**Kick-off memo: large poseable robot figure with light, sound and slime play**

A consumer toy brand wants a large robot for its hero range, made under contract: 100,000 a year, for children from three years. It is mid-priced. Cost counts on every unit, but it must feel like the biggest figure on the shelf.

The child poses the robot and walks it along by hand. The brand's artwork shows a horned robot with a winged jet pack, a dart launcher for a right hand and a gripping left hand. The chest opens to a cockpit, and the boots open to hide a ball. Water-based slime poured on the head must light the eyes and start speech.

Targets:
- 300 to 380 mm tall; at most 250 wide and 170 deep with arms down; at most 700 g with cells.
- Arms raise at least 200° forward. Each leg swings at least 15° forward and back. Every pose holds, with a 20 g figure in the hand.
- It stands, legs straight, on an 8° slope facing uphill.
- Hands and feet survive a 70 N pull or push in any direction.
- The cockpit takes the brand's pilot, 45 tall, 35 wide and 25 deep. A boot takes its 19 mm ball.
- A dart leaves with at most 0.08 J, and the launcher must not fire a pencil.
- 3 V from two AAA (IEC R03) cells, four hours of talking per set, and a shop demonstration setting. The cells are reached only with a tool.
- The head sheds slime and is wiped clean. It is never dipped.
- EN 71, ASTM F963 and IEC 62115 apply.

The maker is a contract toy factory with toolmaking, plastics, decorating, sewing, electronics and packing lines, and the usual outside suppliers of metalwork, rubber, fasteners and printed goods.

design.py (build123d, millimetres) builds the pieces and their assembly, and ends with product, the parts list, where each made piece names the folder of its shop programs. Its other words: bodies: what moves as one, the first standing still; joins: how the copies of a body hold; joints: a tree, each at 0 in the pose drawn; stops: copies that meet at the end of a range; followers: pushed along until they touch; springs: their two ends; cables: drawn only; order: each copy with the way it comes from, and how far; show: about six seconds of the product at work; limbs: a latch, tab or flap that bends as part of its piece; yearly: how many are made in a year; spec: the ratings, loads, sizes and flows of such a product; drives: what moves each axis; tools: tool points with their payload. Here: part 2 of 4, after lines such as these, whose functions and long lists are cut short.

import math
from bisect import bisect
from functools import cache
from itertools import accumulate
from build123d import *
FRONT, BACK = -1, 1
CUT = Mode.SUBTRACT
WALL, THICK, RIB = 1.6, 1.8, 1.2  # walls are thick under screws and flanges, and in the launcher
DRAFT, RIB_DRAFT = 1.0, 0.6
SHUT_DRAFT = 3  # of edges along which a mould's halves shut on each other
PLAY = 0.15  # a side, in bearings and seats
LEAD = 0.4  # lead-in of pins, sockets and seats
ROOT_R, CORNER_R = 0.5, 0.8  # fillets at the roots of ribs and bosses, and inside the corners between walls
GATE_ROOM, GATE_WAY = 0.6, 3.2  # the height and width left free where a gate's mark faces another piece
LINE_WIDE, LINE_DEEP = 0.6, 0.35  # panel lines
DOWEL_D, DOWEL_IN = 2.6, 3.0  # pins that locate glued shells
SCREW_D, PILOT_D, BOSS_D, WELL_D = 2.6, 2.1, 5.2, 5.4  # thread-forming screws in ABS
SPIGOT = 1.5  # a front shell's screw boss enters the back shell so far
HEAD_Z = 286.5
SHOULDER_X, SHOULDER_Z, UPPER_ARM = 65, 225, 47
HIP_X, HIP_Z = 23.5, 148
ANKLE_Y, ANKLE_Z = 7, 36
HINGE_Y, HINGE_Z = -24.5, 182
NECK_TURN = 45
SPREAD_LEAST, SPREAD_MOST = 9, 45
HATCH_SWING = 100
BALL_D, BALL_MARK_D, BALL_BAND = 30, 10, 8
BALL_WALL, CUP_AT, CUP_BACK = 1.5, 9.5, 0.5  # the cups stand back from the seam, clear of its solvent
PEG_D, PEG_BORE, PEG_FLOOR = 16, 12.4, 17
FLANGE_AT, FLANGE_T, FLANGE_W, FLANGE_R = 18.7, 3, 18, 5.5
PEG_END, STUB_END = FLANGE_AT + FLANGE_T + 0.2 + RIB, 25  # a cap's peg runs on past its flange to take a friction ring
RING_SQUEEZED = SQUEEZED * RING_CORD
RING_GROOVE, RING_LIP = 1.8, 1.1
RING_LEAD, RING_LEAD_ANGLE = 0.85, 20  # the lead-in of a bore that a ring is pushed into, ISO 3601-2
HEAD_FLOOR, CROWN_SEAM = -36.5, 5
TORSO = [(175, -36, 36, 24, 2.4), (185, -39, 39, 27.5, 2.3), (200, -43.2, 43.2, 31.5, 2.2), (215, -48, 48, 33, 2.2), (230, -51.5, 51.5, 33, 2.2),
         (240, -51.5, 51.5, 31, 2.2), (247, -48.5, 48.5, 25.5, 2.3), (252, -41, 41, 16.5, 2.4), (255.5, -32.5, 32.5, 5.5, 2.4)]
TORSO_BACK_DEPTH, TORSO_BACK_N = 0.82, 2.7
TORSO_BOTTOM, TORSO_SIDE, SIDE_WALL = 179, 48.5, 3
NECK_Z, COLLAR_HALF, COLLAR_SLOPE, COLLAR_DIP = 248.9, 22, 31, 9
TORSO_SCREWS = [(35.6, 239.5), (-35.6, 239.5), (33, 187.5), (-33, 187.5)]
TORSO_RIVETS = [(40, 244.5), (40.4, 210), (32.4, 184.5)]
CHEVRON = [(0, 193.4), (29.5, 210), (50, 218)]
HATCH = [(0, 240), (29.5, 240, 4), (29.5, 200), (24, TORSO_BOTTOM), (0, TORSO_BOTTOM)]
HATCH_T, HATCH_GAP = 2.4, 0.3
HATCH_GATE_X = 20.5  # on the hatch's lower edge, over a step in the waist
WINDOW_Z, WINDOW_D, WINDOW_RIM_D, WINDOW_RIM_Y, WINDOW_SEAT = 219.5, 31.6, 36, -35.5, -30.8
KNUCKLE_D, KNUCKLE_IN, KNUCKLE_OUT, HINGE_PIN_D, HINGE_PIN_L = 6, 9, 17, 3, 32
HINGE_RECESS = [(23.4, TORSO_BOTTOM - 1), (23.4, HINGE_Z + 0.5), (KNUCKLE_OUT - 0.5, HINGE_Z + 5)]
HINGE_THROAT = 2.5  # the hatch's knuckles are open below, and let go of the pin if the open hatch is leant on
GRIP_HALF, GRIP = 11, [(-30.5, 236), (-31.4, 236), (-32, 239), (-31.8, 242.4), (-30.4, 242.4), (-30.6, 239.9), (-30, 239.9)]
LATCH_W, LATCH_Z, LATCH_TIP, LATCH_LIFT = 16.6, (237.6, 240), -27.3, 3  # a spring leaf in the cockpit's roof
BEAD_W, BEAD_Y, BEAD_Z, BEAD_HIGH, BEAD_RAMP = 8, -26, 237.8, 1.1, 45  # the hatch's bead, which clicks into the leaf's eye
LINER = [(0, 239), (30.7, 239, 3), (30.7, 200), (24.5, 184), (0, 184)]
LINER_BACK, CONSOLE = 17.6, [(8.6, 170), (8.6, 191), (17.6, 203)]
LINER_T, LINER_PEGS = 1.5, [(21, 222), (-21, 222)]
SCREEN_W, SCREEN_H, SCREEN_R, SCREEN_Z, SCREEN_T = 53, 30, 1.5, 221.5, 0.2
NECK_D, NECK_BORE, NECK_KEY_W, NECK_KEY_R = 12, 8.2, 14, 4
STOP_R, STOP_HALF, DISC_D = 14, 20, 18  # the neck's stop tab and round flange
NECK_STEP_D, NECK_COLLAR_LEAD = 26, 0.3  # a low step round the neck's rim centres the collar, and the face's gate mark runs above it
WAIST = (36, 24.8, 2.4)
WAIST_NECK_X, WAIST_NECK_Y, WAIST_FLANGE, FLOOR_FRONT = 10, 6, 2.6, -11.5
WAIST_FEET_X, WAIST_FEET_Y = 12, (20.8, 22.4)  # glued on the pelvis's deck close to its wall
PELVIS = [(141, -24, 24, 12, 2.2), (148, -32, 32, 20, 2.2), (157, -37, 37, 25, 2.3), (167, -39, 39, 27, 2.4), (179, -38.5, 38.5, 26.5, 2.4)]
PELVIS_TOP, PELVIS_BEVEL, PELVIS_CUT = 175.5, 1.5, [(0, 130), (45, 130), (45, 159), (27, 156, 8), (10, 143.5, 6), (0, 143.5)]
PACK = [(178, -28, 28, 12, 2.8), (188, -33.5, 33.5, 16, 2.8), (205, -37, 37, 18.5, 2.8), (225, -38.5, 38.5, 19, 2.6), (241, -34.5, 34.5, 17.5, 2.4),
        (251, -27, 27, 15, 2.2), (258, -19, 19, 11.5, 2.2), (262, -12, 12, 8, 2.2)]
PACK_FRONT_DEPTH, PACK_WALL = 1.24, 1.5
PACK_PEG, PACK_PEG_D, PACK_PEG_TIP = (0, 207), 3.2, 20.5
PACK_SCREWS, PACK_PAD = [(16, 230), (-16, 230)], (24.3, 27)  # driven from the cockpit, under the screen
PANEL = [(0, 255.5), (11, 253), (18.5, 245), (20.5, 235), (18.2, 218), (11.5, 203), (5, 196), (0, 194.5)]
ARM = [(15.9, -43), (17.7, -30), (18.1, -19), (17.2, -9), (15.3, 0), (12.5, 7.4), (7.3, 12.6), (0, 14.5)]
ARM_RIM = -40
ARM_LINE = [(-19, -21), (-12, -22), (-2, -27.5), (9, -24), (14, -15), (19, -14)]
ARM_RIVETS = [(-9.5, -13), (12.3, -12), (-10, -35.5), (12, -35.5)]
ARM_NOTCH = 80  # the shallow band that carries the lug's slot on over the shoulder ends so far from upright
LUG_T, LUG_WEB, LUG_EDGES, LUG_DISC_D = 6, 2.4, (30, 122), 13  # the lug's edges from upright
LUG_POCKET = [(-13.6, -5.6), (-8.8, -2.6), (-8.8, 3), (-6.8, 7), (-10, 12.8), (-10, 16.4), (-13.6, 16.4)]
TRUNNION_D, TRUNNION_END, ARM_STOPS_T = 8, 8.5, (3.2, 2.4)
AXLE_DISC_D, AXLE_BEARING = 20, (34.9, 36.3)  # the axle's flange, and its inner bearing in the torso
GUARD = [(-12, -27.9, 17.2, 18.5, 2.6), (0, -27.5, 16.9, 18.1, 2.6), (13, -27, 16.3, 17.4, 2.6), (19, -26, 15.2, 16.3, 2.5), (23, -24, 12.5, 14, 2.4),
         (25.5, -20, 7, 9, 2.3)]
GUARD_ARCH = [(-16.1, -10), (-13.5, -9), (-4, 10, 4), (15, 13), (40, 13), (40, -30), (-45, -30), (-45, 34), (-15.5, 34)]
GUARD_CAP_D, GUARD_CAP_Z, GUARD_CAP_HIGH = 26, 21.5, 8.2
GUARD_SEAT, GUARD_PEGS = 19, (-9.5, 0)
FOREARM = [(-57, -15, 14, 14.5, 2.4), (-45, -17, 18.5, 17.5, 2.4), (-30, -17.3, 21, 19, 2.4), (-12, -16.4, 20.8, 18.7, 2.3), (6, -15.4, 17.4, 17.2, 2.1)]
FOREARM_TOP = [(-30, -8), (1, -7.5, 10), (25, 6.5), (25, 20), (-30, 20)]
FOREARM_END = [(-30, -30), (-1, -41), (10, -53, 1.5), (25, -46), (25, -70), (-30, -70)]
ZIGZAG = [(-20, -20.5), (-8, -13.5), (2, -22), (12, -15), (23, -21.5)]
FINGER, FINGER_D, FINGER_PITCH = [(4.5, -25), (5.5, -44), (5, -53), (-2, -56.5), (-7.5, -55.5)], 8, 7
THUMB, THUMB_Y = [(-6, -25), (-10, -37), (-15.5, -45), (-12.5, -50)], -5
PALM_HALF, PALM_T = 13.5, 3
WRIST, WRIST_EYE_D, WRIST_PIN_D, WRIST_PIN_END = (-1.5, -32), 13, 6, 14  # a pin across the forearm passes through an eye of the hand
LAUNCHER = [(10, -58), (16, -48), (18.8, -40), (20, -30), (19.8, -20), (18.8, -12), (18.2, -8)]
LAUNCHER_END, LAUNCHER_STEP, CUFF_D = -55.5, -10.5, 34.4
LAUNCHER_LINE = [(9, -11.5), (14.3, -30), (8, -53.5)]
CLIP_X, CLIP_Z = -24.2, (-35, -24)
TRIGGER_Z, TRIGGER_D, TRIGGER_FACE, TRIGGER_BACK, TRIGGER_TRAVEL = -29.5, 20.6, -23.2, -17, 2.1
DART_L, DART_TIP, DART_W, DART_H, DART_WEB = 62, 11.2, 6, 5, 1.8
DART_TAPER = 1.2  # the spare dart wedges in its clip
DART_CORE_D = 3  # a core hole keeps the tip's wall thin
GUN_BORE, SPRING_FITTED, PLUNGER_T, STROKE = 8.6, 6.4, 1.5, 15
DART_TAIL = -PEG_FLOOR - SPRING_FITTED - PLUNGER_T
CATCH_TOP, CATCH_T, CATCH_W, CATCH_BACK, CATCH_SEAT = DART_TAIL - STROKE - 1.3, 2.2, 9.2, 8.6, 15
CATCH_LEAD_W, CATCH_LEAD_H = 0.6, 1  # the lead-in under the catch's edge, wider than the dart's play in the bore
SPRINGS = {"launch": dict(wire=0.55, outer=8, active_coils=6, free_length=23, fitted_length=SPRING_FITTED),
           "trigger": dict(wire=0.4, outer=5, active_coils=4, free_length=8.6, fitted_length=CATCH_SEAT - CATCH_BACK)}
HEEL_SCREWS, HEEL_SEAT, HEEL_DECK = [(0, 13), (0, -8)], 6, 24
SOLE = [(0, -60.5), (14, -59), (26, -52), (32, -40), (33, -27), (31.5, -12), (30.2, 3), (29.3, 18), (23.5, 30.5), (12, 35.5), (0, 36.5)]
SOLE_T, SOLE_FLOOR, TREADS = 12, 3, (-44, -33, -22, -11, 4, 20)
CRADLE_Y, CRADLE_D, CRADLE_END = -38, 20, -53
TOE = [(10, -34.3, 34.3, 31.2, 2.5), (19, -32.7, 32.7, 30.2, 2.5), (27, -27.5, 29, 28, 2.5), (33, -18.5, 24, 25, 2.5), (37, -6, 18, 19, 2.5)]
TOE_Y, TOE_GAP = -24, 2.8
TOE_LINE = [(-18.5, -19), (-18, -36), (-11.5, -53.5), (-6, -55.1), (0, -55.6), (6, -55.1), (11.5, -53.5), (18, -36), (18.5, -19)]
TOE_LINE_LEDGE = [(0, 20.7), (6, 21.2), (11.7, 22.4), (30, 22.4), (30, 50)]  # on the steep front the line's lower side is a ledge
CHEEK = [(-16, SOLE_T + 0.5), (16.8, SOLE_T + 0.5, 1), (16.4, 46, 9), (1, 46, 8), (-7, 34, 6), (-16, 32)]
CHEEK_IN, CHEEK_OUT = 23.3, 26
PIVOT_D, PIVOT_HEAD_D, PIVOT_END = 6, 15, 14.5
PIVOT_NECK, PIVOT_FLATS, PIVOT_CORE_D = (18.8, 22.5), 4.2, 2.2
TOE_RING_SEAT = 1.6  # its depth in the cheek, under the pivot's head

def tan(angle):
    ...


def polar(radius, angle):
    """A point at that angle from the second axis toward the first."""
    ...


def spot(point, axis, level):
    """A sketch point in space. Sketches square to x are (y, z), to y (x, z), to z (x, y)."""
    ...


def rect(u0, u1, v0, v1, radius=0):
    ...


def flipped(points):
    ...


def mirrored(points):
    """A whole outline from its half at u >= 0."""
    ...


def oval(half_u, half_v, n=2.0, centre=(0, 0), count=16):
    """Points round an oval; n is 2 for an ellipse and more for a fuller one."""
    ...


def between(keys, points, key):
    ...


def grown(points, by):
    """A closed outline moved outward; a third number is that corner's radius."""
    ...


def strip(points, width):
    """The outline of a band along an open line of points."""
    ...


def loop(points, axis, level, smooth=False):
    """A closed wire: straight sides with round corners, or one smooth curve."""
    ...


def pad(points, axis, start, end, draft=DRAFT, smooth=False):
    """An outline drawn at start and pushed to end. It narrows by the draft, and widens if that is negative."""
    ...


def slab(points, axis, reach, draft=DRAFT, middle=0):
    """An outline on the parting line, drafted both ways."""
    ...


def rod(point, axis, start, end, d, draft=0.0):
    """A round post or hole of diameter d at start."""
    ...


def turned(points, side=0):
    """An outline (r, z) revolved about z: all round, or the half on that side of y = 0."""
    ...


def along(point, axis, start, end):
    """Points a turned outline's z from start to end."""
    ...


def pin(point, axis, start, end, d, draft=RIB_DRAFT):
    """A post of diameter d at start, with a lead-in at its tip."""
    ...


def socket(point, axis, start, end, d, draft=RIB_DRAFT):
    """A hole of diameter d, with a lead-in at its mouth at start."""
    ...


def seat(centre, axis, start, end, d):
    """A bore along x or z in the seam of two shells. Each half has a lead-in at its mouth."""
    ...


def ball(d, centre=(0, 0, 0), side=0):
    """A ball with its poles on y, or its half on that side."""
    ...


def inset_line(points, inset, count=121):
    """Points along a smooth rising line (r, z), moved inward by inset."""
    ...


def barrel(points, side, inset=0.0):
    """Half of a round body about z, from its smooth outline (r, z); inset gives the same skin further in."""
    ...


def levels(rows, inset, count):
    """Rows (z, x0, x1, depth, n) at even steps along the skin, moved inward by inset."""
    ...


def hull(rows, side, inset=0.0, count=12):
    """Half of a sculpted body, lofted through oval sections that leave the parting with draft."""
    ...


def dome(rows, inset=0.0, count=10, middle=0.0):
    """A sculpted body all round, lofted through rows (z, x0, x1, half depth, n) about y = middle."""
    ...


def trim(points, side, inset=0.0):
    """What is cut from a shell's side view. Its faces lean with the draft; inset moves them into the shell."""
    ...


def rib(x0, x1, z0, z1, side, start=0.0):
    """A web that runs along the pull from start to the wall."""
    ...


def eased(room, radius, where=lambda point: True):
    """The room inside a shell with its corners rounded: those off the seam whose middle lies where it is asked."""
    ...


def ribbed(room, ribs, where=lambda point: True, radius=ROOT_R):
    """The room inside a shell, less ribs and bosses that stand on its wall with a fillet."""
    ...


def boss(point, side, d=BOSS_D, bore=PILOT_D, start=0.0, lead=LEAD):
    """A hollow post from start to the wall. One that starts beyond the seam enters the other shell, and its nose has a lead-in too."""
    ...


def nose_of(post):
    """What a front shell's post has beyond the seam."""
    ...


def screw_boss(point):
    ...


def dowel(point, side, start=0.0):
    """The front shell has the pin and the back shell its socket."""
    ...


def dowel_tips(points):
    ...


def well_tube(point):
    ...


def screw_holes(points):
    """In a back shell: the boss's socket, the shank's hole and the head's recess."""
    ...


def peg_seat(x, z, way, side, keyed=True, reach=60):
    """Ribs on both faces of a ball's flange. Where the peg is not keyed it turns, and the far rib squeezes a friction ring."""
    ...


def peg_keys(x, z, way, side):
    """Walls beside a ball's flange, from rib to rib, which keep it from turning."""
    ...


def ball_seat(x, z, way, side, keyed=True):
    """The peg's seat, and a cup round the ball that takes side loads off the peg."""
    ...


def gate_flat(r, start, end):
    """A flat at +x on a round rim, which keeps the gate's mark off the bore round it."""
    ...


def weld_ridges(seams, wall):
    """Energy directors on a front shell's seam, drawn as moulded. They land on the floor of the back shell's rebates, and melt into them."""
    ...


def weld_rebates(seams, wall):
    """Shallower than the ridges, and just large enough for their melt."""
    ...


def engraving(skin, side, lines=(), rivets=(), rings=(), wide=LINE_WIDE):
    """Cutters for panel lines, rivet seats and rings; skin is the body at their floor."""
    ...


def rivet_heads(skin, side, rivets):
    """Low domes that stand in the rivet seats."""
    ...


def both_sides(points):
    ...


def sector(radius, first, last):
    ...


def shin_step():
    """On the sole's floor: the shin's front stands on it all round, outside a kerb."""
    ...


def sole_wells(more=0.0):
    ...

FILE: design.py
def cradle():
    """A wall round the back of the sidekick ball, and two rails down which it rolls toward the toe."""
    r, foot, top = CRADLE_D / 2, SOLE_FLOOR - 1.5, SOLE_T + 2
    bay = lambda half, end: [(-half, end), (half, end), (half, CRADLE_Y + half, half - 0.3), (-half, CRADLE_Y + half, half - 0.3)]
    wall = pad(bay(r + 1.7, CRADLE_END), "z", foot, top).cut(pad(bay(r, CRADLE_END - 2), "z", foot - 1, top + 1, -DRAFT))
    rails = [pad(rect(x - 0.7, x + 0.7, CRADLE_END, CRADLE_Y + r + 0.2), "z", foot, top) for x in (3.5, -3.5)]
    fall = lambda y, high, low: pad([(CRADLE_END - 1, low), (y, high), (y, 20), (CRADLE_END - 1, 20)], "x", -20, 20, 0)
    return [wall.cut(fall(CRADLE_Y + 4, top + 0.5, SOLE_FLOOR + 2)), *(rail.cut(fall(CRADLE_Y + r + 1, top - 5, SOLE_FLOOR)) for rail in rails)]


def cradle_roots():
    """Fillets at the cradle's foot: on the floor, and on the ridges over the treads."""
    floors = [(SOLE_FLOOR - 1.4, CRADLE_END - 1, TREADS[2] - 3), *((SOLE_FLOOR, y - 2.4, y + 2.4) for y in TREADS[:2])]
    blocks = [(z, pad(rect(-CRADLE_D / 2 - 3, CRADLE_D / 2 + 3, y0, y1), "z", z, z + 2 * ROOT_R, 0)) for z, y0, y1 in floors]
    return [block.cut(ribbed(block, cradle(), lambda point: point.Z < z + 0.01)) for z, block in blocks]


@cache
def make_sole():
    """A tray whose floor follows the treads, with a cradle for the sidekick ball."""
    outline, middle = mirrored(SOLE), SOLE_T / 2
    section = lambda z, less: loop(grown(outline, -less), "z", z, True)
    tray = pad(grown(outline, -2.3), "z", SOLE_T + 0.1, SOLE_FLOOR, DRAFT, True)
    with BuildPart() as sole:
        add(Solid.make_loft([section(middle, 0.2), section(middle - 3.5, 0.8), section(0, 1.8)]))
        add(Solid.make_loft([section(middle, 0), section(middle + 3.5, 0.5), section(SOLE_T, 1.3)]))
        add(tray.fillet(CORNER_R, tray.faces().sort_by(Axis.Z)[0].edges()), mode=CUT)
        add([pad([(y - 2, -0.5), (y - 1, 1.5), (y + 1, 1.5), (y + 2, -0.5)], "x", -40, 40, 0) for y in TREADS], mode=CUT)
        add([pad(rect(-40, 40, y0 + 2.5, y1 - 2.5), "z", SOLE_FLOOR + 0.1, SOLE_FLOOR - 1.4, 20) & pad(grown(outline, -3.6), "z", SOLE_FLOOR + 1, 0, DRAFT, True)
             for y0, y1 in zip((-70, *TREADS), (*TREADS, 50))], mode=CUT)
        add([*cradle(), shin_step()])
        add(cradle_roots())
        add([rod(point, "z", HEEL_SEAT + SPIGOT, SOLE_FLOOR - 1.5, WELL_D + 3, -DRAFT) for point in HEEL_SCREWS])
        add([*sole_wells(), *(socket(point, "z", HEEL_SEAT + SPIGOT, HEEL_SEAT, BOSS_D + 0.2) for point in HEEL_SCREWS)], mode=CUT)
        add([rod(point, "z", 0, SOLE_T, SCREW_D + 0.3) for point in HEEL_SCREWS], mode=CUT)
    return sole.part


@cache
def toe_form(inset):
    return Pos(0, TOE_Y, 0) * Rot(0, 0, 90) * dome(TOE, inset)


def toe_room(inset):
    """The hollow ends at the cheeks."""
    return toe_form(inset).cut(pad(rect(-40, 40, -3, 40), "z", SOLE_T - 3, 60, -SHUT_DRAFT))


def toe_opening():
    """Room for the shin, far enough forward for the cap to lift."""
    return pad(rect(-CHEEK_IN, CHEEK_IN, -TOE_GAP - CHEEK_IN, 60, CHEEK_IN - 0.3), "z", SOLE_T - 1, 50, -RIB_DRAFT)


PIVOT_SEAT = CHEEK_OUT - (ANKLE_Z - SOLE_T) * tan(RIB_DRAFT)


def pivot_holes(past=0.0):
    """Each with a seat for its friction ring. A cone with rounded edges leads the ring in."""
    bore, r, inner, outer = PIVOT_D / 2 + PLAY, PIVOT_D / 2 + RING_SQUEEZED, CHEEK_IN - 1 - PIVOT_SEAT, 1 + past
    mouth = r + RING_LEAD * tan(RING_LEAD_ANGLE)
    hole = turned([(0, inner), (bore, inner), (bore, -TOE_RING_SEAT), (r, -TOE_RING_SEAT), (r, -RING_LEAD, 0.5),
                   (mouth - 0.1 * tan(RING_LEAD_ANGLE), -0.1, 0.3), (mouth + LEAD, 0.2), (mouth + LEAD, outer), (0, outer)])
    return [along((ANKLE_Y, ANKLE_Z), "x", s * PIVOT_SEAT, s * CHEEK_OUT) * hole for s in (1, -1)]


@cache
def make_toe_cap():
    with BuildPart() as cap:
        add(toe_form(0))
        line = pad(strip(TOE_LINE, LINE_WIDE), "z", SOLE_T + 2, 45, 0) & pad(mirrored(TOE_LINE_LEDGE), "y", -70, 0, 0)
        add(line.cut(toe_form(LINE_DEEP)), mode=CUT)
        cheeks = pad(rect(-CHEEK_OUT, CHEEK_OUT, -30, 30), "z", SOLE_T, 50, RIB_DRAFT) & pad(CHEEK, "x", -30, 30, 0)
        add(cheeks.cut(pad(rect(-CHEEK_IN + 3, CHEEK_IN - 3, -40, 40), "z", 0, 60, 0)))
        add([toe_room(WALL), pad(rect(-40, 40, -70, 40), "z", 0, SOLE_T, 0)], mode=CUT)
        add(toe_opening(), mode=CUT)
        add(pivot_holes(), mode=CUT)
    return cap.part


def pivot_core(past=0.0):
    return rod((0, 0), "z", 0, PIVOT_END - PIVOT_SEAT - 0.5 - past, PIVOT_CORE_D, -RIB_DRAFT)


@cache
def make_toe_pivot():
    """A hollow pin. The shin's back forks the two flats of its neck, so that it can neither turn nor come out; the toe cap turns on it."""
    shank, head, length = PIVOT_D / 2, PIVOT_HEAD_D / 2, PIVOT_SEAT - PIVOT_END
    with BuildPart() as pivot:
        with BuildSketch(Plane.XZ):
            with BuildLine():
                Polyline((0, 1.8), (head - 0.7, 1.6), (head, 1.1), (head, PLAY + 0.1), (shank, PLAY), (shank, LEAD - length), (shank - LEAD, -length),
                         (0, -length), close=True)
            make_face()
        revolve(axis=Axis.Z)
        add([pad(rect(s * PIVOT_FLATS / 2, s * PIVOT_D, -PIVOT_D, PIVOT_D), "z", *(x - PIVOT_SEAT for x in PIVOT_NECK), 0) for s in (1, -1)], mode=CUT)
        add(pivot_core(), mode=CUT)
    return pivot.part


# ---------------------------------------------------------------- arms
@cache
def arm_form(side, inset):
    return barrel(ARM, side, inset)


def arm_end(side):
    return trim(rect(-30, 30, -60, ARM_RIM), side)


SLOT_ENDS = (SPREAD_MOST - LUG_EDGES[0], SPREAD_LEAST - LUG_EDGES[1])


def arm_slot():
    """The lug's way through the dome; its ends stop the spread."""
    return pad(sector(22, *SLOT_ENDS), "y", -LUG_T / 2 - 0.2, LUG_T / 2 + 0.2, 0)


def arm_band(side):
    return pad(sector(22, SLOT_ENDS[0] - 5, ARM_NOTCH), "y", 0, side * (LUG_T / 2 - 0.1), 0)


def arm_notch(side):
    """Its floor runs straight across the seam."""
    seam = arm_form(side, 0.6).faces().filter_by(Plane.XZ).sort_by(Axis.X)[-1]
    return arm_band(side).cut(Solid.extrude(seam, (0, side * LUG_T, 0)))


def arm_stops(side):
    """A rib behind each end of the slot, tied to the bearing: the lug lands on it with its whole edge."""
    foot = rod((0, 0), "y", -LUG_T / 2 - RING_SQUEEZED, LUG_T / 2 + RING_SQUEEZED, LUG_DISC_D + 0.6)
    return [(Rot(0, angle, 0) * rib(0, way * thick, TRUNNION_D / 2 + 1, 25, side)).cut(foot)
            for angle, thick, way in zip(SLOT_ENDS, ARM_STOPS_T, (1, -1))]


def arm_seams(inset):
    line = inset_line(ARM, inset)
    up_to = lambda top: [between([z for _, z in line], line, ARM_RIM + 1 + (top - ARM_RIM - 1) * k / 6) for k in range(7)]
    return [up_to(1), flipped(up_to(-11))]


@cache
def make_upper_arm(side):
    """The shell that is the left arm's front is the right arm's back."""
    dowels, skin = [(8, -15), (-8, -15)], arm_form(side, LINE_DEEP)
    bearing = boss((0, 0), side, TRUNNION_D + 3.6, TRUNNION_D + 2 * PLAY, LUG_T / 2 + RING_SQUEEZED, PLAY)
    ribs = [bearing, *ball_seat(0, -UPPER_ARM, 1, side, False), *(dowel(point, side) for point in dowels)]
    with BuildPart() as arm:
        add(arm_form(side, 0))
        add([*engraving(skin, side, [ARM_LINE], ARM_RIVETS, [((0, 0), BALL_MARK_D)]), arm_notch(side)], mode=CUT)
        add(ribbed(arm_form(side, WALL), ribs).cut(*arm_stops(side)), mode=CUT)
        add([arm_end(side), arm_slot()] + (weld_rebates(arm_seams, WALL) if side == BACK else []), mode=CUT)
        add(rivet_heads(skin, side, ARM_RIVETS) + (dowel_tips(dowels) + weld_ridges(arm_seams, WALL) if side == FRONT else []))
    return arm.part


AXLE_OUT = TORSO_SIDE + 0.3 - SHOULDER_X
AXLE_FLANGE = TORSO_SIDE - SIDE_WALL - 0.25 - SHOULDER_X
AXLE_END = AXLE_BEARING[0] - 0.7 - SHOULDER_X


def axle_core(past=0.0):
    return rod((0, 0), "x", AXLE_OUT - 2.8, AXLE_END - 0.5 - past, PEG_BORE - 0.2, -RIB_DRAFT)


@cache
def make_shoulder_axle():
    """Turns in two bearings of the torso, carries the upper arm on two trunnions and the guard on two pegs."""
    upper, lower = polar(15.5, -LUG_EDGES[0]), (AXLE_OUT, -AXLE_OUT / tan(LUG_EDGES[1]))
    lug = [(0, 0), upper, (upper[0], GUARD_SEAT - 3), (2.5, GUARD_SEAT - 3), (2.5, GUARD_SEAT), (AXLE_OUT + 0.6, GUARD_SEAT), (AXLE_OUT, 9), lower]
    r, disc, flange = PEG_D / 2, AXLE_DISC_D / 2, (AXLE_FLANGE - FLANGE_T, AXLE_FLANGE)
    journal = [(0, AXLE_END), (r - LEAD, AXLE_END), (r, AXLE_END + LEAD), (r, flange[0]), (disc, flange[0] + 0.05), (disc, flange[1] - 0.05), (r, flange[1]),
               (r, AXLE_OUT + 0.2), (0, AXLE_OUT + 0.3)]
    with BuildPart() as axle:
        add(pad(lug, "y", -LUG_T / 2, LUG_T / 2, 0))
        add([pad(LUG_POCKET, "y", s * LUG_T / 2, s * LUG_WEB / 2, 3 * DRAFT) for s in (1, -1)], mode=CUT)
        add([rod((0, 0), "y", -LUG_T / 2, LUG_T / 2, LUG_DISC_D), *(pin((0, 0), "y", 0, s * TRUNNION_END, TRUNNION_D) for s in (1, -1))])
        add([pin((x, 0), "z", GUARD_SEAT - 1, GUARD_SEAT + 3.5, 3, 0) for x in GUARD_PEGS])
        add(Rot(0, 90, 0) * turned(journal))
        add([axle_core(), *(rod((0, 0), "y", 0, s * 10, TRUNNION_D - 3.8, -DRAFT) for s in (1, -1))], mode=CUT)
    return axle.part


@cache
def guard_cap(inset):
    top, edge = GUARD_CAP_Z + GUARD_CAP_HIGH - inset, GUARD_CAP_D / 2 - inset
    arch = Edge.make_spline([(0, 0, top), (edge * 0.7, 0, GUARD_CAP_Z + (top - GUARD_CAP_Z) * 0.73), (edge, 0, GUARD_CAP_Z - 2)],
                            tangents=[(1, 0, 0), (0.1, 0, -1)])
    foot = Vector(0, 0, GUARD_CAP_Z - 2)
    return Solid.revolve(Face(Wire([arch, Edge.make_line(arch @ 1, foot), Edge.make_line(foot, arch @ 0)])), 360, Axis.Z)


@cache
def guard_form(inset):
    return dome(GUARD, inset).fuse(guard_cap(inset))


def guard_arch():
    return pad(GUARD_ARCH, "y", -40, 40, 0)


def guard_gaps():
    """In the inner wall, for lug and arm."""
    sizes = ((LUG_T / 2 + 0.2, GUARD_SEAT + 0.1), (10, PEG_D / 2 + 0.5))
    return [pad(rect(-20, -13, -half, half), "z", top, -15, -SHUT_DRAFT) for half, top in sizes]


@cache
def make_shoulder_guard():
    sockets = [rod((x, 0), "z", GUARD_SEAT, 40, 5.6, -RIB_DRAFT).cut(socket((x, 0), "z", GUARD_SEAT, 41, 3.16)) for x in GUARD_PEGS]
    room = guard_form(WALL).cut(pad(rect(-30, GUARD_ARCH[0][0] + WALL - 0.1, -30, 30), "z", GUARD[0][0] - 1, 40, -DRAFT)).solid()
    corners = room.faces().sort_by(Axis.X)[0].edges().sort_by(Axis.Z)[1:]  # where the inner wall meets the dome
    with BuildPart() as guard:
        add(guard_form(0))
        add([pad(rect(x - LINE_WIDE / 2, x + LINE_WIDE / 2, -reach, reach), "z", GUARD[-1][0] + 0.1, 40, 0).cut(guard_cap(LINE_DEEP))
             for x, reach in ((-6, 14), (-2, 14), (2, 14), (6, 14))], mode=CUT)
        add(room.fillet(CORNER_R, corners).cut(*sockets), mode=CUT)
        add(guard_gaps(), mode=CUT)
        add(guard_arch(), mode=CUT)
    return guard.part


@cache
def forearm_form(side, inset):
    return hull(FOREARM, side, inset, 7)


def forearm_ends(side):
    return [trim(FOREARM_TOP, side), trim(FOREARM_END, side)]


PALM_TOP = -PEG_END - 0.2


@cache
def make_forearm(side):
    dowels, under = [(14.8, -33), (14.8, -12.5)], PALM_TOP - PALM_T - 0.2
    wrist = rib(-30, 30, under - RIB, under, side).cut(pad(rect(-12, 9.6, -11.6, 11.6, 3), "z", under - 3, under + 2, 0))
    key = rib(PALM_HALF + PLAY, PALM_HALF + PLAY + RIB, under - 0.5, PALM_TOP + 0.7, side)
    post = (boss(WRIST, side, WRIST_PIN_D, WRIST_PIN_D - 2.6, -WRIST_PIN_END, PLAY) if side == FRONT else
            boss(WRIST, side, WRIST_PIN_D + 2.8, WRIST_PIN_D + 0.2, FINGER_PITCH + FINGER_D / 2 + 0.2))
    ribs = [key, post, *peg_keys(0, 0, -1, side), *(dowel(point, side) for point in dowels)]
    if side == FRONT:  # a web ties the upper pin to the ball's cup
        x, z = dowels[1]
        ribs.append(rib(x - 1, x + 1, z, -CUP_AT - RIB / 2, side, CUP_BACK))
    with BuildPart() as forearm:
        add(forearm_form(side, 0))
        add(engraving(forearm_form(side, LINE_DEEP), side, [ZIGZAG], wide=2.4), mode=CUT)
        add(ribbed(forearm_form(side, WALL), [wrist, *ball_seat(0, 0, -1, side)]).cut(*ribs), mode=CUT)
        add(forearm_ends(side), mode=CUT)
        if side == FRONT:
            add([*dowel_tips(dowels), nose_of(post)])
    return forearm.part


def finger(path, y):
    """Round links with a swelling at each joint, and a groove behind it."""
    at, r, groove = [spot(point, "y", y) for point in path], FINGER_D / 2 - 0.3, FINGER_D / 3
    outline = lambda length: [(0, 0), (r, 0), (r, groove - 0.5), (r - 0.5, groove), (r, groove + 0.5), (r, length), (0, length)]
    links = [Plane(a, z_dir=b - a) * turned(outline((b - a).length)) for a, b in zip(at, at[1:])]
    return links[0].fuse(*links[1:], *(ball(FINGER_D, point) for point in at[1:]))


def wrist_hole():
    return rod(WRIST, "y", -15, 15, WRIST_PIN_D + 0.7, RIB_DRAFT)


@cache
def make_hand():
    with BuildPart() as hand:
        add(pad(rect(-PALM_HALF, PALM_HALF, -PALM_HALF, PALM_HALF, 7), "z", PALM_TOP - PALM_T, PALM_TOP,
                0) & slab(rect(-20, 20, PALM_TOP - PALM_T, PALM_TOP), "y", 15, RIB_DRAFT))
        for y in (-FINGER_PITCH, 0, FINGER_PITCH):
            add(finger(FINGER, y))
        inner = strip(FINGER, FINGER_D - 0.5)[:len(FINGER)]
        tip = [(FINGER[-1][0] + u, FINGER[-1][1] + v) for u, v in sector(FINGER_D / 2 - 0.25, -15, -95)[1:]]
        add(slab(inner + tip + FINGER[::-1], "y", FINGER_PITCH, RIB_DRAFT))
        add([finger(THUMB, THUMB_Y), rod(WRIST, "y", THUMB_Y, -THUMB_Y, WRIST_EYE_D, DRAFT)])
        add([pad(rect(-20, 20, -20, 20), "z", PALM_TOP, 0, 0), wrist_hole()], mode=CUT)
    return hand.part


@cache
def launcher_form(side, inset):
    """The barrel with its cuff and the disc on its inner side."""
    step = LAUNCHER_STEP - inset
    above = turned([(0, step + 2), (30, step - 1.3), (30, 0), (0, 0)])
    cuff = turned([(0, step - 2), (CUFF_D / 2 - inset, step - 2), (CUFF_D / 2 - inset - 0.2, 2), (0, 2)], side)
    disc = Pos(0, 0, TRIGGER_Z + 2) * Rot(0, 90, 0) * turned([(0, 12), (8.6 - inset, 12), (8.4 - inset, 21.2 - inset, 0.6), (0, 21.7 - inset)], side)
    return barrel(LAUNCHER, side, inset).cut(above, trim(rect(-30, 30, -70, LAUNCHER_END), side, inset)).fuse(cuff, disc)


def launcher_top(side):
    return trim([(-30, 0), (4, -8.6), (30, -9), (30, 20), (-30, 20)], side)


def trigger_hole():
    return rod((0, TRIGGER_Z), "y", TRIGGER_BACK + TRIGGER_TRAVEL, -30, TRIGGER_D + 2 * PLAY, -SHUT_DRAFT)

def trigger_relief():
    """Inside the wall, for the gate mark on the trigger's rim."""
    rim = TRIGGER_Z - TRIGGER_D / 2
    return pad(rect(-GATE_WAY / 2, GATE_WAY / 2, rim - GATE_ROOM, rim + 1), "y", TRIGGER_BACK - GATE_ROOM, TRIGGER_BACK + TRIGGER_TRAVEL, -DRAFT)


def dart_half(from_tail):
    """Half the dart's width along its taper."""
    return DART_W / 2 + (from_tail - DART_L - sum(CLIP_Z) / 2) * tan(DART_TAPER)


def launcher_notches():
    """The barrel's way out, and the tapered channel in which the spare dart wedges."""
    half = dart_half(DART_L + CLIP_Z[0] - 0.5) - 0.04
    grip = rect(CLIP_X - DART_H / 2 - 0.05, CLIP_X + DART_H / 2 + 0.05, -half, half)
    return [rod((0, 0), "z", LAUNCHER_END - 1, LAUNCHER_END + 3, 10.7), pad(grip, "z", CLIP_Z[0] - 0.5, CLIP_Z[1] + 0.5, -DART_TAPER)]


CATCH_MID = CATCH_TOP - CATCH_T / 2
RISER_Y = (-12.6, -10.6)
CATCH_GATE_Y = -10.5  # on the catch's side, clear of the barrel over its whole travel


@cache
def make_launcher(side):
    dowels, lines = [(12, -34.5), (-12, -34.5)], [LAUNCHER_LINE, flipped(LAUNCHER_LINE)]
    ribs = [*ball_seat(0, 0, -1, side), *peg_keys(0, 0, -1, side), *(dowel(point, side) for point in dowels)]
    if side == FRONT:  # the catch's forward stop
        ribs.append(rib(-RIB / 2, RIB / 2, -50, CATCH_TOP - 0.3, side, -RISER_Y[0]))
    else:  # the seat of the trigger's spring
        pocket = socket((0, CATCH_MID), "y", CATCH_SEAT - 3.5, CATCH_SEAT, SPRINGS["trigger"]["outer"] + 0.4)
        ribs.append(rod((0, CATCH_MID), "y", CATCH_SEAT - 3.5, 30, 7.8, -DRAFT).cut(pocket))
    with BuildPart() as launcher:
        add(launcher_form(side, 0))
        add(engraving(barrel(LAUNCHER, side, LINE_DEEP), side, lines), mode=CUT)
        add(pad(rect(CLIP_X - DART_H / 2 - 1.8, -18.6, *CLIP_Z, 0.8), "y", 0, side * (DART_W / 2 + 2)))
        add(launcher_form(side, THICK).cut(*ribs), mode=CUT)
        add([launcher_top(side), *launcher_notches()] + ([trigger_hole(), trigger_relief()] if side == FRONT else []), mode=CUT)
        if side == FRONT:
            add(dowel_tips(dowels))
    return launcher.part


MUZZLE_END = LAUNCHER_END - 5.6


def barrel_cores(past=0.0):
    """The plunger's bore from above, and the cross-shaped bore from the muzzle."""
    w, h, web = DART_W / 2 + 0.25, DART_H / 2 + 0.25, DART_WEB / 2 + 0.25
    cross = mirrored([(web, h), (web, web), (w, web), (w, -web), (web, -web), (web, -h)])
    lower = pad(cross, "z", DART_TAIL - STROKE, MUZZLE_END + 1, -RIB_DRAFT).fuse(rod((0, 0), "z", MUZZLE_END + 3.2, MUZZLE_END - 1 - past, 10.5, -DRAFT))
    return [rod((0, 0), "z", DART_TAIL - STROKE, -PEG_FLOOR + past, GUN_BORE, -RIB_DRAFT), lower]


@cache
def make_barrel():
    """Its spigot is glued in the elbow's peg, down to a shoulder, and shuts plunger and spring in."""
    top, floor, r = -PEG_FLOOR - 0.4, LAUNCHER_END + THICK + 0.2, PEG_BORE / 2 - 0.05
    spigot = [(0, top), (r - LEAD, top), (r + 0.01, top - LEAD), (r + (PEG_END - PEG_FLOOR) * tan(DRAFT), -PEG_END), (PEG_D / 2 - 0.4, -PEG_END - 0.02),
              (PEG_D / 2 - 0.4, -PEG_END - 1.4), (6.2, -PEG_END - 1.5)]
    with BuildPart() as tube:
        add(turned([*spigot, (6.2, CATCH_TOP), (5.25, CATCH_TOP - 1), (5.25, floor + 2), (8.5, floor + 1.85), (8.5, floor + 0.1), (5.25, floor),
                    (5.25, LAUNCHER_END), (10.5, LAUNCHER_END - 0.15), (10.5, LAUNCHER_END - 2.8, 0.5), (7.7, LAUNCHER_END - 3),
                    (7.5, MUZZLE_END, 0.5), (0, MUZZLE_END + 0.15)]))
        add(slab(rect(-6.6, 6.6, CATCH_TOP - CATCH_T - 1.7, CATCH_TOP + 1.7), "y", 6.3))
        slot = rect(-CATCH_W / 2 - 0.1, CATCH_W / 2 + 0.1, CATCH_TOP - CATCH_T - 0.1, CATCH_TOP + 0.1)
        add([pad(slot, "y", 0, s * 8, -RIB_DRAFT) for s in (1, -1)], mode=CUT)
        add(barrel_cores(), mode=CUT)
    return tube.part


TONGUE = rect(-2.5, 2.5, TRIGGER_Z - 6.2, TRIGGER_Z - 4)


@cache
def make_catch():
    """Slides across the barrel; the rear edge of its window stands in the dart's notch, and has a lead-in for the dart's tail."""
    low, (z0, z1) = CATCH_TOP - CATCH_T, (TONGUE[0][1], TONGUE[2][1])
    half, edge = DART_W / 2 + 0.3, DART_WEB / 2 + 0.15
    with BuildPart() as catch:
        add(pad(rect(-CATCH_W / 2, CATCH_W / 2, RISER_Y[0], CATCH_BACK, 0.5), "z", low, CATCH_TOP, 0))
        add(pad(mirrored([(1.5, CATCH_BACK - 1), (1.5, CATCH_BACK + 1.5), (0.4, CATCH_BACK + 3)]), "z", low, CATCH_TOP, 0))
        add(pad([(RISER_Y[0], CATCH_TOP), (RISER_Y[1], CATCH_TOP), (RISER_Y[1] - 0.4, z1), (TRIGGER_FACE + THICK, z1), (TRIGGER_FACE + THICK, z0),
                 (RISER_Y[0] - 0.1, z0)], "x", -CATCH_W / 2, CATCH_W / 2, 0)
            & pad(rect(TONGUE[0][0], TONGUE[1][0], -30, 0), "z", z0, CATCH_TOP, -SHUT_DRAFT).fuse(
                pad(rect(TONGUE[0][0], TONGUE[1][0], -30, 0), "z", z0, z1, RIB_DRAFT)))
        add(pad(rect(-half, half, -DART_H / 2 - TRIGGER_TRAVEL - 0.5, edge), "z", low - 1, CATCH_TOP + 1, 0), mode=CUT)
        add(pad([(edge, low), (edge + CATCH_LEAD_W, low), (edge, low + CATCH_LEAD_H)], "x", -half, half, 0), mode=CUT)
    return catch.part


@cache
def make_trigger():
    """The round badge on the launcher, glued on the catch's tongue."""
    r, high = TRIGGER_D / 2, TRIGGER_BACK - TRIGGER_FACE
    cup = [(r, 0), (r - 0.15, high + 0.4, 0.6), (r - 1.6, high + 0.4), (r - 1.9, high), (0, high), (0, high - THICK), (r - 1.75, high - THICK), (r - 1.6, 0)]
    with BuildPart() as trigger:
        add(Pos(0, TRIGGER_BACK, TRIGGER_Z) * Rot(90, 0, 0) * turned(cup))
        add(pad(grown(TONGUE, 1.2), "y", TRIGGER_BACK - 0.5, TRIGGER_FACE + 1, -RIB_DRAFT))
        add(pad(grown(TONGUE, 0.05), "y", TRIGGER_FACE + THICK, TRIGGER_BACK, -RIB_DRAFT), mode=CUT)
    return trigger.part


@cache
def make_plunger():
    with BuildPart() as plunger:
        Cylinder(GUN_BORE / 2 - 0.15, PLUNGER_T, align=(Align.CENTER, Align.CENTER, Align.MIN))
        with Locations((0, 0, PLUNGER_T)):
            Cone(3.1, 2.8, 3.5, align=(Align.CENTER, Align.CENTER, Align.MIN))
        with Locations((0, 0, PLUNGER_T)):
            Cone(1.7, 1.8, 3.5, align=(Align.CENTER, Align.CENTER, Align.MIN), mode=CUT)
        Cylinder(1.1, 2 * GATE_ROOM, mode=CUT)  # clears the gate mark on the dart's tail
        add(gate_flat(GUN_BORE / 2 - PLAY, PLUNGER_T, 0), mode=CUT)
    return plunger.part


def dart_core(past=0.0):
    return rod((0, 0), "z", 9 - DART_L, -DART_L - 1 - past, DART_CORE_D, -DRAFT)


@cache
def make_dart():
    """Tail at the origin, tip down. The rib at +y has the ramp and the notch."""
    centre, notch, web = DART_TIP / 2 - DART_L, CATCH_TOP - DART_TAIL, DART_WEB / 2
    keel = [(web, 0), (DART_H / 2, notch + 3), (DART_H / 2, notch), (web, notch), (web, notch - 4), (DART_H / 2, notch - 7), (DART_H / 2, centre),
            (-DART_H / 2, centre), (-DART_H / 2, -2), (-1.8, 0)]
    first, last = DART_L + CLIP_Z[0] - 2, DART_L + CLIP_Z[1] + 2
    flat = [(2, 0, 0.5), (dart_half(first), -6), (dart_half(first), -first), (dart_half(last), -last), (dart_half(last), centre)]
    with BuildPart() as dart:
        add(pad(mirrored(flat), "y", -web, web, 0))
        add(pad(keel, "x", -web, web, 0))
        add(ball(DART_TIP, (0, 0, centre)))
        add(dart_core(), mode=CUT)
    return dart.part


def make_spring(name):
    spring = SPRINGS[name]
    with BuildPart() as coil:
        with BuildSketch():
            Circle(spring["outer"] / 2)
            Circle(spring["outer"] / 2 - spring["wire"], mode=CUT)
        extrude(amount=spring["fitted_length"])
    return coil.part


# ---------------------------------------------------------------- torso, cockpit, waist and pelvis
def collar_valley(side, inset):
    """The hollow in which the head sits: a flat seat that falls away to chest and back between two slopes."""
    def section(y, dip):
        floor, half = NECK_Z - inset - dip, COLLAR_HALF + 0.3 * inset + (y * tan(DRAFT) - dip) / tan(COLLAR_SLOPE)
        return loop(mirrored([(half, floor), (half + (270 - floor) / tan(COLLAR_SLOPE), 270)]), "y", side * y)
    return Solid.make_loft([section(0, 0), section(12, 12 * tan(RIB_DRAFT)), section(36, COLLAR_DIP)], ruled=True)


@cache
def torso_hull(side, inset):
    rows = TORSO if side == FRONT else [(z, x0, x1, depth * TORSO_BACK_DEPTH, TORSO_BACK_N) for z, x0, x1, depth, _ in TORSO]
    return hull(rows, side, inset, 14)


@cache
def torso_form(side, inset):
    flats = [pad(grown(rect(s * TORSO_SIDE, s * 70, 160, 270), inset * SIDE_WALL / WALL), "y", 0, side * 60, -RIB_DRAFT) for s in (1, -1)]
    thick = inset * THICK / WALL
    return torso_hull(side, inset).cut(trim(rect(-45, 45, 160, TORSO_BOTTOM), side, thick), collar_valley(side, thick), *flats)


NECK_RIM, NECK_FLANGE = HEAD_Z + HEAD_FLOOR - 0.1, NECK_Z - THICK - 0.1


def torso_notches():
    """Bearings of shoulders and neck, the seat of the neck's friction ring, and the waist's slot."""
    shoulders = [seat(SHOULDER_Z, "x", s * (TORSO_SIDE - SIDE_WALL - 1), s * (TORSO_SIDE + 1), PEG_D + 2 * PLAY) for s in (1, -1)]
    neck = [seat(0, "z", z, NECK_RIM + 1, d) for z, d in ((NECK_Z - THICK - 1, NECK_D + 2 * PLAY), (NECK_RIM - 1.9, NECK_D + 2 * RING_SQUEEZED))]
    return [*shoulders, *neck, waist_slot(TORSO_BOTTOM - 1, TORSO_BOTTOM + THICK + 1)]


def waist_slot(z0, z1):
    return pad([(-WAIST_NECK_X - 0.2, 0), *mirrored([(WAIST_NECK_X + 0.05, WAIST_NECK_Y + 0.1)])[::-1], (WAIST_NECK_X + 0.2, 0),
                *mirrored([(WAIST_NECK_X + 0.05, -WAIST_NECK_Y - 0.1)])], "z", z0, z1, 0)


def hatch_outline(more=0.0):
    return grown(mirrored(HATCH[1:-1]), more)


def hatch_recess(depth):
    """The rebate that takes the hatch, and room for its lower corners and for the hinge."""
    rebate = pad(hatch_outline(HATCH_GAP), "y", -5, -45, 0).cut(torso_hull(FRONT, depth))
    corners = pad(hatch_outline(HATCH_GAP - 0.05), "y", HINGE_Y + 8, -45, 0) & pad(rect(-40, 40, TORSO_BOTTOM - 2, HINGE_Z + 5), "y", 0, -50, -DRAFT)
    return [rebate, corners, pad(rect(-HATCH[3][0], HATCH[3][0], TORSO_BOTTOM - 2, TORSO_BOTTOM + THICK + 0.8), "y", FLOOR_FRONT, -45, 0)]


def grip_notch(depth):
    return pad(rect(-GRIP_HALF - HATCH_GAP, GRIP_HALF + HATCH_GAP, HATCH[0][1] - 1, NECK_Z), "y", -28, -45, 0).cut(torso_hull(FRONT, depth))


def neck_stop(side):
    """A rib whose face meets the whole side of the neck post's tab."""
    (y0, x0), (y1, x1) = (polar(r, NECK_TURN + STOP_HALF) for r in (DISC_D / 2 + 0.5, STOP_R + 1))
    clear = pad([(0, 0), (x1, side * y1), (2 * x1, side * y1), (2 * x1, 0)], "z", NECK_FLANGE - 5, NECK_Z + 1, 0)
    return rib(x1 - 3.2, x1, NECK_FLANGE - FLANGE_T, NECK_Z, side, y0).cut(clear)


def torso_ribs(side):
    """For each axle the seat of its friction ring, with a lip, and its inner bearing."""
    face, holders, bearings = SHOULDER_X + AXLE_FLANGE - FLANGE_T, [], []
    for s in (1, -1):
        bore = lambda x, d: seat(SHOULDER_Z, "x", s * x, s * TORSO_SIDE, d)
        holder = rib(s * (face - 0.2 - RIB), s * (face - 0.2), SHOULDER_Z - 16, SHOULDER_Z + 11.5, side).fuse(
            rib(s * (face - RING_GROOVE - RING_LIP), s * (face - 0.7), SHOULDER_Z - 9.6, SHOULDER_Z + 9.6, side))
        holders.append(holder.cut(bore(0, PEG_D + 0.5), bore(face - RING_GROOVE, PEG_D + 2 * RING_SQUEEZED)))
        bearings.append(rib(*(s * x for x in AXLE_BEARING), SHOULDER_Z - 11, TORSO_SCREWS[0][1] - 1.8, side).cut(bore(0, PEG_D + 2 * PLAY)))
    return holders, bearings


def cockpit_walls():
    line = [(x + 0.25, z) for x, z in ((HATCH[1][0], 258), HATCH[2], (HATCH[3][0], TORSO_BOTTOM - 1))]
    return [pad(strip(points, 1.5), "y", 0, -45, -RIB_DRAFT) for points in (line, flipped(line))]


def pack_socket(more=0.0):
    return rod(PACK_PEG, "y", PACK_PEG_TIP - more, 40, PACK_PEG_D + 0.15 + 2 * more, -RIB_DRAFT)


@cache
def make_torso(side):
    skin, rivets = torso_hull(side, LINE_DEEP), both_sides(TORSO_RIVETS) if side == FRONT else []
    rim = [rod((0, 0), "z", NECK_Z - 1, NECK_Z + 5, d) & pad(rect(-15, 15, NECK_Z - 2, top), "y", 0, side * 15, RIB_DRAFT)
           for d, top in ((DISC_D, NECK_RIM), (NECK_STEP_D, HEAD_Z + HEAD_FLOOR - GATE_ROOM))]
    holders, bearings = torso_ribs(side)
    room, ribs = eased(torso_form(side, WALL), CORNER_R), [neck_stop(side), *holders]
    if side == FRONT:
        room = ribbed(room, cockpit_walls() + bearings)
        ribs += [screw_boss(point) for point in TORSO_SCREWS]
    else:
        posts = [rod(PACK_PEG, "y", PACK_PEG_TIP - 1.3, 40, PACK_PEG_D + 2.6, -DRAFT), *(rod(point, "y", PACK_PAD[0], 40, 8, -DRAFT) for point in PACK_SCREWS)]
        room = ribbed(room, posts + [well_tube(point) for point in TORSO_SCREWS[:2]] + [dowel(point, side, LINER_BACK) for point in LINER_PEGS])
        ribs += bearings + [well_tube((x, z)).fuse(rib(x, 1.3 * x, z - 2.5, z + 2.5, side)) for x, z in TORSO_SCREWS[2:]]
    with BuildPart() as torso:
        add(torso_form(side, 0))
        if side == FRONT:
            add(engraving(skin, side, [CHEVRON[1:], flipped(CHEVRON[1:])], rivets) + [grip_notch(0.6)], mode=CUT)
        add(room.cut(*ribs), mode=CUT)
        add(rim)
        add(torso_notches(), mode=CUT)
        if side == FRONT:
            for cutter in hatch_recess(HATCH_T + 0.05):
                add(cutter, mode=CUT)
            add(rivet_heads(skin, side, rivets) + [nose_of(screw_boss(point)) for point in TORSO_SCREWS])
        else:
            add([rod(point, "y", PACK_PAD[1], PACK_PAD[0] + 1.3, 6.4, -DRAFT) for point in PACK_SCREWS])
            add([*screw_holes(TORSO_SCREWS), pack_socket(), *(rod(point, "y", PACK_PAD[0] - 1, 40, SCREW_D + 0.3) for point in PACK_SCREWS)], mode=CUT)
    return torso.part


def hinge_bores(past=0.0):
    """Each opens downward through a throat that is narrower than the pin, and flares to lead it in."""
    half, r = HINGE_THROAT / 2, HINGE_PIN_D / 2
    throat = [(HINGE_Y + u, HINGE_Z + v) for u, v in mirrored([(half, 0), (half, 0.3 - r), (r + LEAD, -KNUCKLE_D / 2 - 0.5)])]
    ends = [(s * (KNUCKLE_IN - 0.5), s * (25 + past)) for s in (1, -1)]
    return [rod((HINGE_Y, HINGE_Z), "x", *span, HINGE_PIN_D + 0.15, -RIB_DRAFT).fuse(pad(throat, "x", *span, -RIB_DRAFT)) for span in ends]


def hinge_wedges(more=0.0):
    """Hollows beside the knuckles, through which the pin goes in."""
    hollow = pad(grown(mirrored(HINGE_RECESS), more), "y", HINGE_Y + HINGE_PIN_D / 2 + 0.3 + more, -35, -DRAFT)
    return [hollow & pad(rect(s * (KNUCKLE_OUT - more), s * 30, 170, 190), "y", 0, -36, 0) for s in (1, -1)]


def hatch_blank():
    return pad(hatch_outline(), "y", -5, -45, 0)


def window_seat(more=0.0):
    return rod((0, WINDOW_Z), "y", WINDOW_SEAT + more, -40, WINDOW_D + 2 * (PLAY + more), -DRAFT)


@cache
def make_hatch():
    top, r = HATCH[0][1], KNUCKLE_D / 2
    knuckle = [(HINGE_Y + r, HINGE_Z - r), (HINGE_Y + r, HINGE_Z + r), (HINGE_Y - r, HINGE_Z + r, r - 0.05), (HINGE_Y - r, HINGE_Z - r, r - 0.05)]
    crest = BEAD_Y + BEAD_HIGH / tan(BEAD_RAMP)
    lip = [(-30, BEAD_Z - 1.6), (-30, top - 0.05), (LATCH_TIP - 0.45, top - 0.05), (LATCH_TIP - 0.4, BEAD_Z), (BEAD_Y, BEAD_Z), (crest, BEAD_Z + BEAD_HIGH),
           (crest + 0.15, BEAD_Z + BEAD_HIGH), (crest + 1.5, BEAD_Z - 0.1), (crest + 1.5, BEAD_Z - 1.4)]
    with BuildPart() as hatch:
        add(torso_hull(FRONT, 0) & hatch_blank())
        add(engraving(torso_hull(FRONT, LINE_DEEP), FRONT, [flipped(CHEVRON[1:]) + CHEVRON]), mode=CUT)
        add([pad(grown(mirrored(HINGE_RECESS), 0.4), "y", -5, -35, 0).cut(torso_hull(FRONT, LINE_DEEP)), *hinge_wedges()], mode=CUT)
        add(torso_hull(FRONT, HATCH_T).cut(*hinge_wedges(1.4)), mode=CUT)
        add([rod((0, WINDOW_Z), "y", WINDOW_SEAT + 2.4, WINDOW_RIM_Y, WINDOW_RIM_D + 0.3, 2 * DRAFT), pad(knuckle, "x", -KNUCKLE_OUT, KNUCKLE_OUT, 0)])
        add([pad(lip, "x", -BEAD_W / 2, BEAD_W / 2, 0), pad(GRIP, "x", -GRIP_HALF, GRIP_HALF, 0)])
        add([window_seat(), pad(rect(-KNUCKLE_IN - 0.2, KNUCKLE_IN + 0.2, TORSO_BOTTOM - 1, HINGE_Z + r + 0.3), "y", -15, -35, 0)], mode=CUT)
        add([rod((0, WINDOW_Z), "y", -20, -40, WINDOW_D - 2.4), *hinge_bores()], mode=CUT)
    return hatch.part


@cache
def make_window():
    r = WINDOW_D / 2
    with BuildPart() as window:
        with BuildSketch(Plane.XZ):
            with BuildLine():
                Polyline((r - 1.6, 0), (r, 0), (r - 0.05, 2))
                TangentArc((0, 3.8), (r - 0.05, 2), tangent=(1, 0))
                Line((0, 3.8), (0, 2.2))
                TangentArc((0, 2.2), (r - 1.7, 0.8), tangent=(1, 0))
                Line((r - 1.7, 0.8), (r - 1.6, 0))
            make_face()
        revolve(axis=Axis.Z)
        add(Rot(0, 0, 90) * gate_flat(r, 0, 3), mode=CUT)  # under the brow of the hatch's rim
    return window.part


@cache
def liner_form(inset):
    behind = pad(grown([*CONSOLE, (LINER_BACK, 260), (40, 260), (40, 170)], inset), "x", -40, 40, 0)
    form = pad(grown(mirrored(LINER[1:-1]), -inset), "y", 0.1, LINER_BACK + 1).cut(behind)
    return eased(form, CORNER_R + LINER_T - inset, lambda point: behind.distance_to(point) < 0.002)


def latch_eye(past=0.0):
    return pad(rect(-BEAD_W / 2 - 0.4, BEAD_W / 2 + 0.4, BEAD_Y, BEAD_Y + 3.2), "z", LATCH_Z[0], LATCH_Z[1] + past, -RIB_DRAFT)


@cache
def make_liner():
    """The back of the cockpit, with its console. A leaf runs forward from its roof and latches the hatch."""
    (y0, z0), (y1, z1) = CONSOLE[1:]
    desk = Plane(((0, (y0 + y1) / 2, (z0 + z1) / 2)), x_dir=(1, 0, 0), z_dir=(0, z0 - z1, y1 - y0)).offset(LINER_T)
    keys = [rect(x - 2, x + 2, -3.5, 0) for x in (-18, -12.5, -7)] + [rect(-1.8, -0.2, -3, 3.5)] + [rect(x - 1.6, x + 1.6, z - 1.4, z + 1.4, 1.2)
        for x in (6, 11, 16) for z in (-2, 2)]
    with BuildPart() as liner:
        add(liner_form(0))
        add(liner_form(LINER_T), mode=CUT)
        leaf = slab(rect(-LATCH_W / 2, LATCH_W / 2, *LATCH_Z), "y", 0.1 - LATCH_TIP, RIB_DRAFT, 0.1)
        add(leaf.cut(pad(rect(-20, 20, 230, 250), "y", LINER_BACK - 0.8, 40, 0)))
        add([latch_eye(), *(rod(point, "y", LINER_BACK - 3, LINER_BACK + 1, WELL_D) for point in PACK_SCREWS)], mode=CUT)
        add([desk * pad(key, "z", -0.2, 0.5, 40) for key in keys])
        add([pin(point, "y", LINER_BACK - 0.5, LINER_BACK + 4, DOWEL_D + 0.05) for point in LINER_PEGS])
    return liner.part


@cache
def make_screen():
    with BuildPart() as screen:
        with BuildSketch():
            RectangleRounded(SCREEN_W, SCREEN_H, SCREEN_R)
        extrude(amount=SCREEN_T)
    return screen.part


DECK_Z = HIP_Z + FLANGE_AT + FLANGE_T + 0.2


def waist_pockets(past=0.0):
    """Under the plate, on both sides of its flanges."""
    top, x = TORSO_BOTTOM - 0.1 - WALL, WAIST_NECK_X + WAIST_FLANGE + 1.5
    core = pad(oval(WAIST[0] - 2.4, WAIST[1] - 2.4, WAIST[2]), "z", top, PELVIS_TOP - past, -RIB_DRAFT, True)
    return [core & pad(rect(s * x, s * 40, -30, 30), "z", top, PELVIS_TOP - past, -RIB_DRAFT) for s in (1, -1)]


@cache
def make_waist():
    """A plate with flanges that the torso's floor and the pelvis's deck close round, and the hatch's middle knuckle."""
    low, high, r = PELVIS_TOP + 0.1, TORSO_BOTTOM - 0.1, KNUCKLE_D / 2
    flanges = [(DECK_Z - 0.15 - THICK, DECK_Z - 0.15), (DECK_Z + RIB + 0.15, DECK_Z + RIB + 1.85),
               (TORSO_BOTTOM + THICK + 0.25, TORSO_BOTTOM + 2 * THICK + 0.25)]
    opened = lambda across: Vector(HINGE_Y, HINGE_Z) + Vector(-across, r + 0.3).rotate(Axis.Z, HATCH_SWING)  # the edge of the hatch's notch
    stop = [tuple(opened(across))[:2] for across in (0, 4.5)]
    with BuildPart() as waist:
        add(pad(oval(*WAIST), "z", low, high, 0, True) & slab(rect(-30, 30, low, high), "x", 40, RIB_DRAFT))
        add(waist_pockets(), mode=CUT)
        add([pad(rect(HINGE_Y, HINGE_Y + 2 * r, TORSO_BOTTOM - GATE_ROOM, HINGE_Z), "x", s * (HATCH_GATE_X - GATE_WAY / 2), s * 30, -RIB_DRAFT)
             for s in (1, -1)], mode=CUT)  # steps under the hatch's corners clear its gate mark
        add([slab(rect(s * (WAIST_NECK_Y - 2.2), s * WAIST_NECK_Y, flanges[0][0] + 1, flanges[-1][1] - 1), "x", WAIST_NECK_X, RIB_DRAFT) for s in (1, -1)])
        add([slab(rect(-WAIST_NECK_Y - WAIST_FLANGE, WAIST_NECK_Y + WAIST_FLANGE, z0, z1), "x", WAIST_NECK_X + WAIST_FLANGE, RIB_DRAFT)
             for z0, z1 in flanges])
        deck = DECK_Z + RIB + WAIST_FEET_Y[1] * tan(RIB_DRAFT) + 0.05
        add([slab(rect(s * WAIST_FEET_Y[0], s * WAIST_FEET_Y[1], deck, low + 1), "x", WAIST_FEET_X, RIB_DRAFT) for s in (1, -1)])
        add([rod((HINGE_Y, HINGE_Z), "x", 0, s * KNUCKLE_IN, KNUCKLE_D, RIB_DRAFT) for s in (1, -1)])
        add(slab([*stop, (HINGE_Y - 1, low + 0.4), (HINGE_Y + 1.5, low + 0.4), (HINGE_Y + 1.5, HINGE_Z - 0.5)], "x", KNUCKLE_IN, RIB_DRAFT))
        add(rod((HINGE_Y, HINGE_Z), "x", -20, 20, HINGE_PIN_D - 0.03), mode=CUT)
        add([rod((HINGE_Y, HINGE_Z), "x", s * KNUCKLE_IN / 2, s * 20, HINGE_PIN_D + 0.1, -DRAFT) for s in (1, -1)], mode=CUT)
    return waist.part


@cache
def pelvis_form(side, inset):
    return hull(PELVIS, side, inset, 8).cut(trim(mirrored(PELVIS_CUT[1:-1]), side, inset), trim(rect(-45, 45, PELVIS_TOP, 190), side))


def pelvis_bevel():
    _, _, half, depth, n = PELVIS[-1]
    low = PELVIS_TOP - PELVIS_BEVEL
    return pad(rect(-45, 45, -35, 35), "z", low - 1, PELVIS_TOP + 1, 0).cut(pad(oval(half + 1, depth + 1, n, count=24), "z", low - 1, PELVIS_TOP + 1, 35, True))


def pelvis_seams(inset):
    """Up both sides, and along the crotch."""
    rows = levels(PELVIS, inset, 24)
    side = [between([row[0] for row in rows], [(row[2], row[0]) for row in rows], z) for z in (160.5, 164, 168, PELVIS_TOP - PELVIS_BEVEL - 1.5)]
    return [side, flipped(side), [(x, PELVIS_CUT[-1][1] + inset) for x in (-7, 7)]]


def hip_sockets():
    return [ball(BALL_D + 2 * PLAY, (s * HIP_X, 0, HIP_Z)) for s in (1, -1)]


@cache
def make_pelvis(side):
    dowels, rivets, skin = [(0, 150.5), (0, 159.5)], both_sides([(33, 164)]), hull(PELVIS, side, LINE_DEEP, 8)
    seats = [part for s in (1, -1) for part in peg_seat(s * HIP_X, HIP_Z, 1, side, False, HIP_X)]
    half = 1 if side == FRONT else 1.9
    stations = [PELVIS[0][0], *(z for _, z in dowels), HIP_Z + FLANGE_AT - 0.8 + half]
    webs = [rib(-RIB / 2, RIB / 2, z0 + half, z1 - half, side, 0.2) for z0, z1 in zip(stations, stations[1:])]  # a web braces the dowels
    with BuildPart() as pelvis:
        add(pelvis_form(side, 0))
        add([*engraving(skin, side, rivets=rivets), pelvis_bevel()], mode=CUT)
        room = eased(pelvis_form(side, WALL), CORNER_R, lambda point: point.Z < HIP_Z + FLANGE_AT)
        add(ribbed(room, seats + webs + [dowel(point, side) for point in dowels]), mode=CUT)
        add([*hip_sockets(), waist_slot(DECK_Z - 1, DECK_Z + RIB + 1)] + (weld_rebates(pelvis_seams, WALL) if side == BACK else []), mode=CUT)
        add(rivet_heads(skin, side, rivets) + (dowel_tips(dowels) + weld_ridges(pelvis_seams, WALL) if side == FRONT else []))
    return pelvis.part


# ---------------------------------------------------------------- jet pack
def panel_outline(more=0.0):
    outline = grown(mirrored(PANEL), more)
    return outline[4:] + outline[:4]  # the curve closes on a flank


@cache
def pack_hull(side, inset):
    return hull([(z, x0, x1, depth * (PACK_FRONT_DEPTH if side == FRONT else 1), n) for z, x0, x1, depth, n in PACK], side, inset)
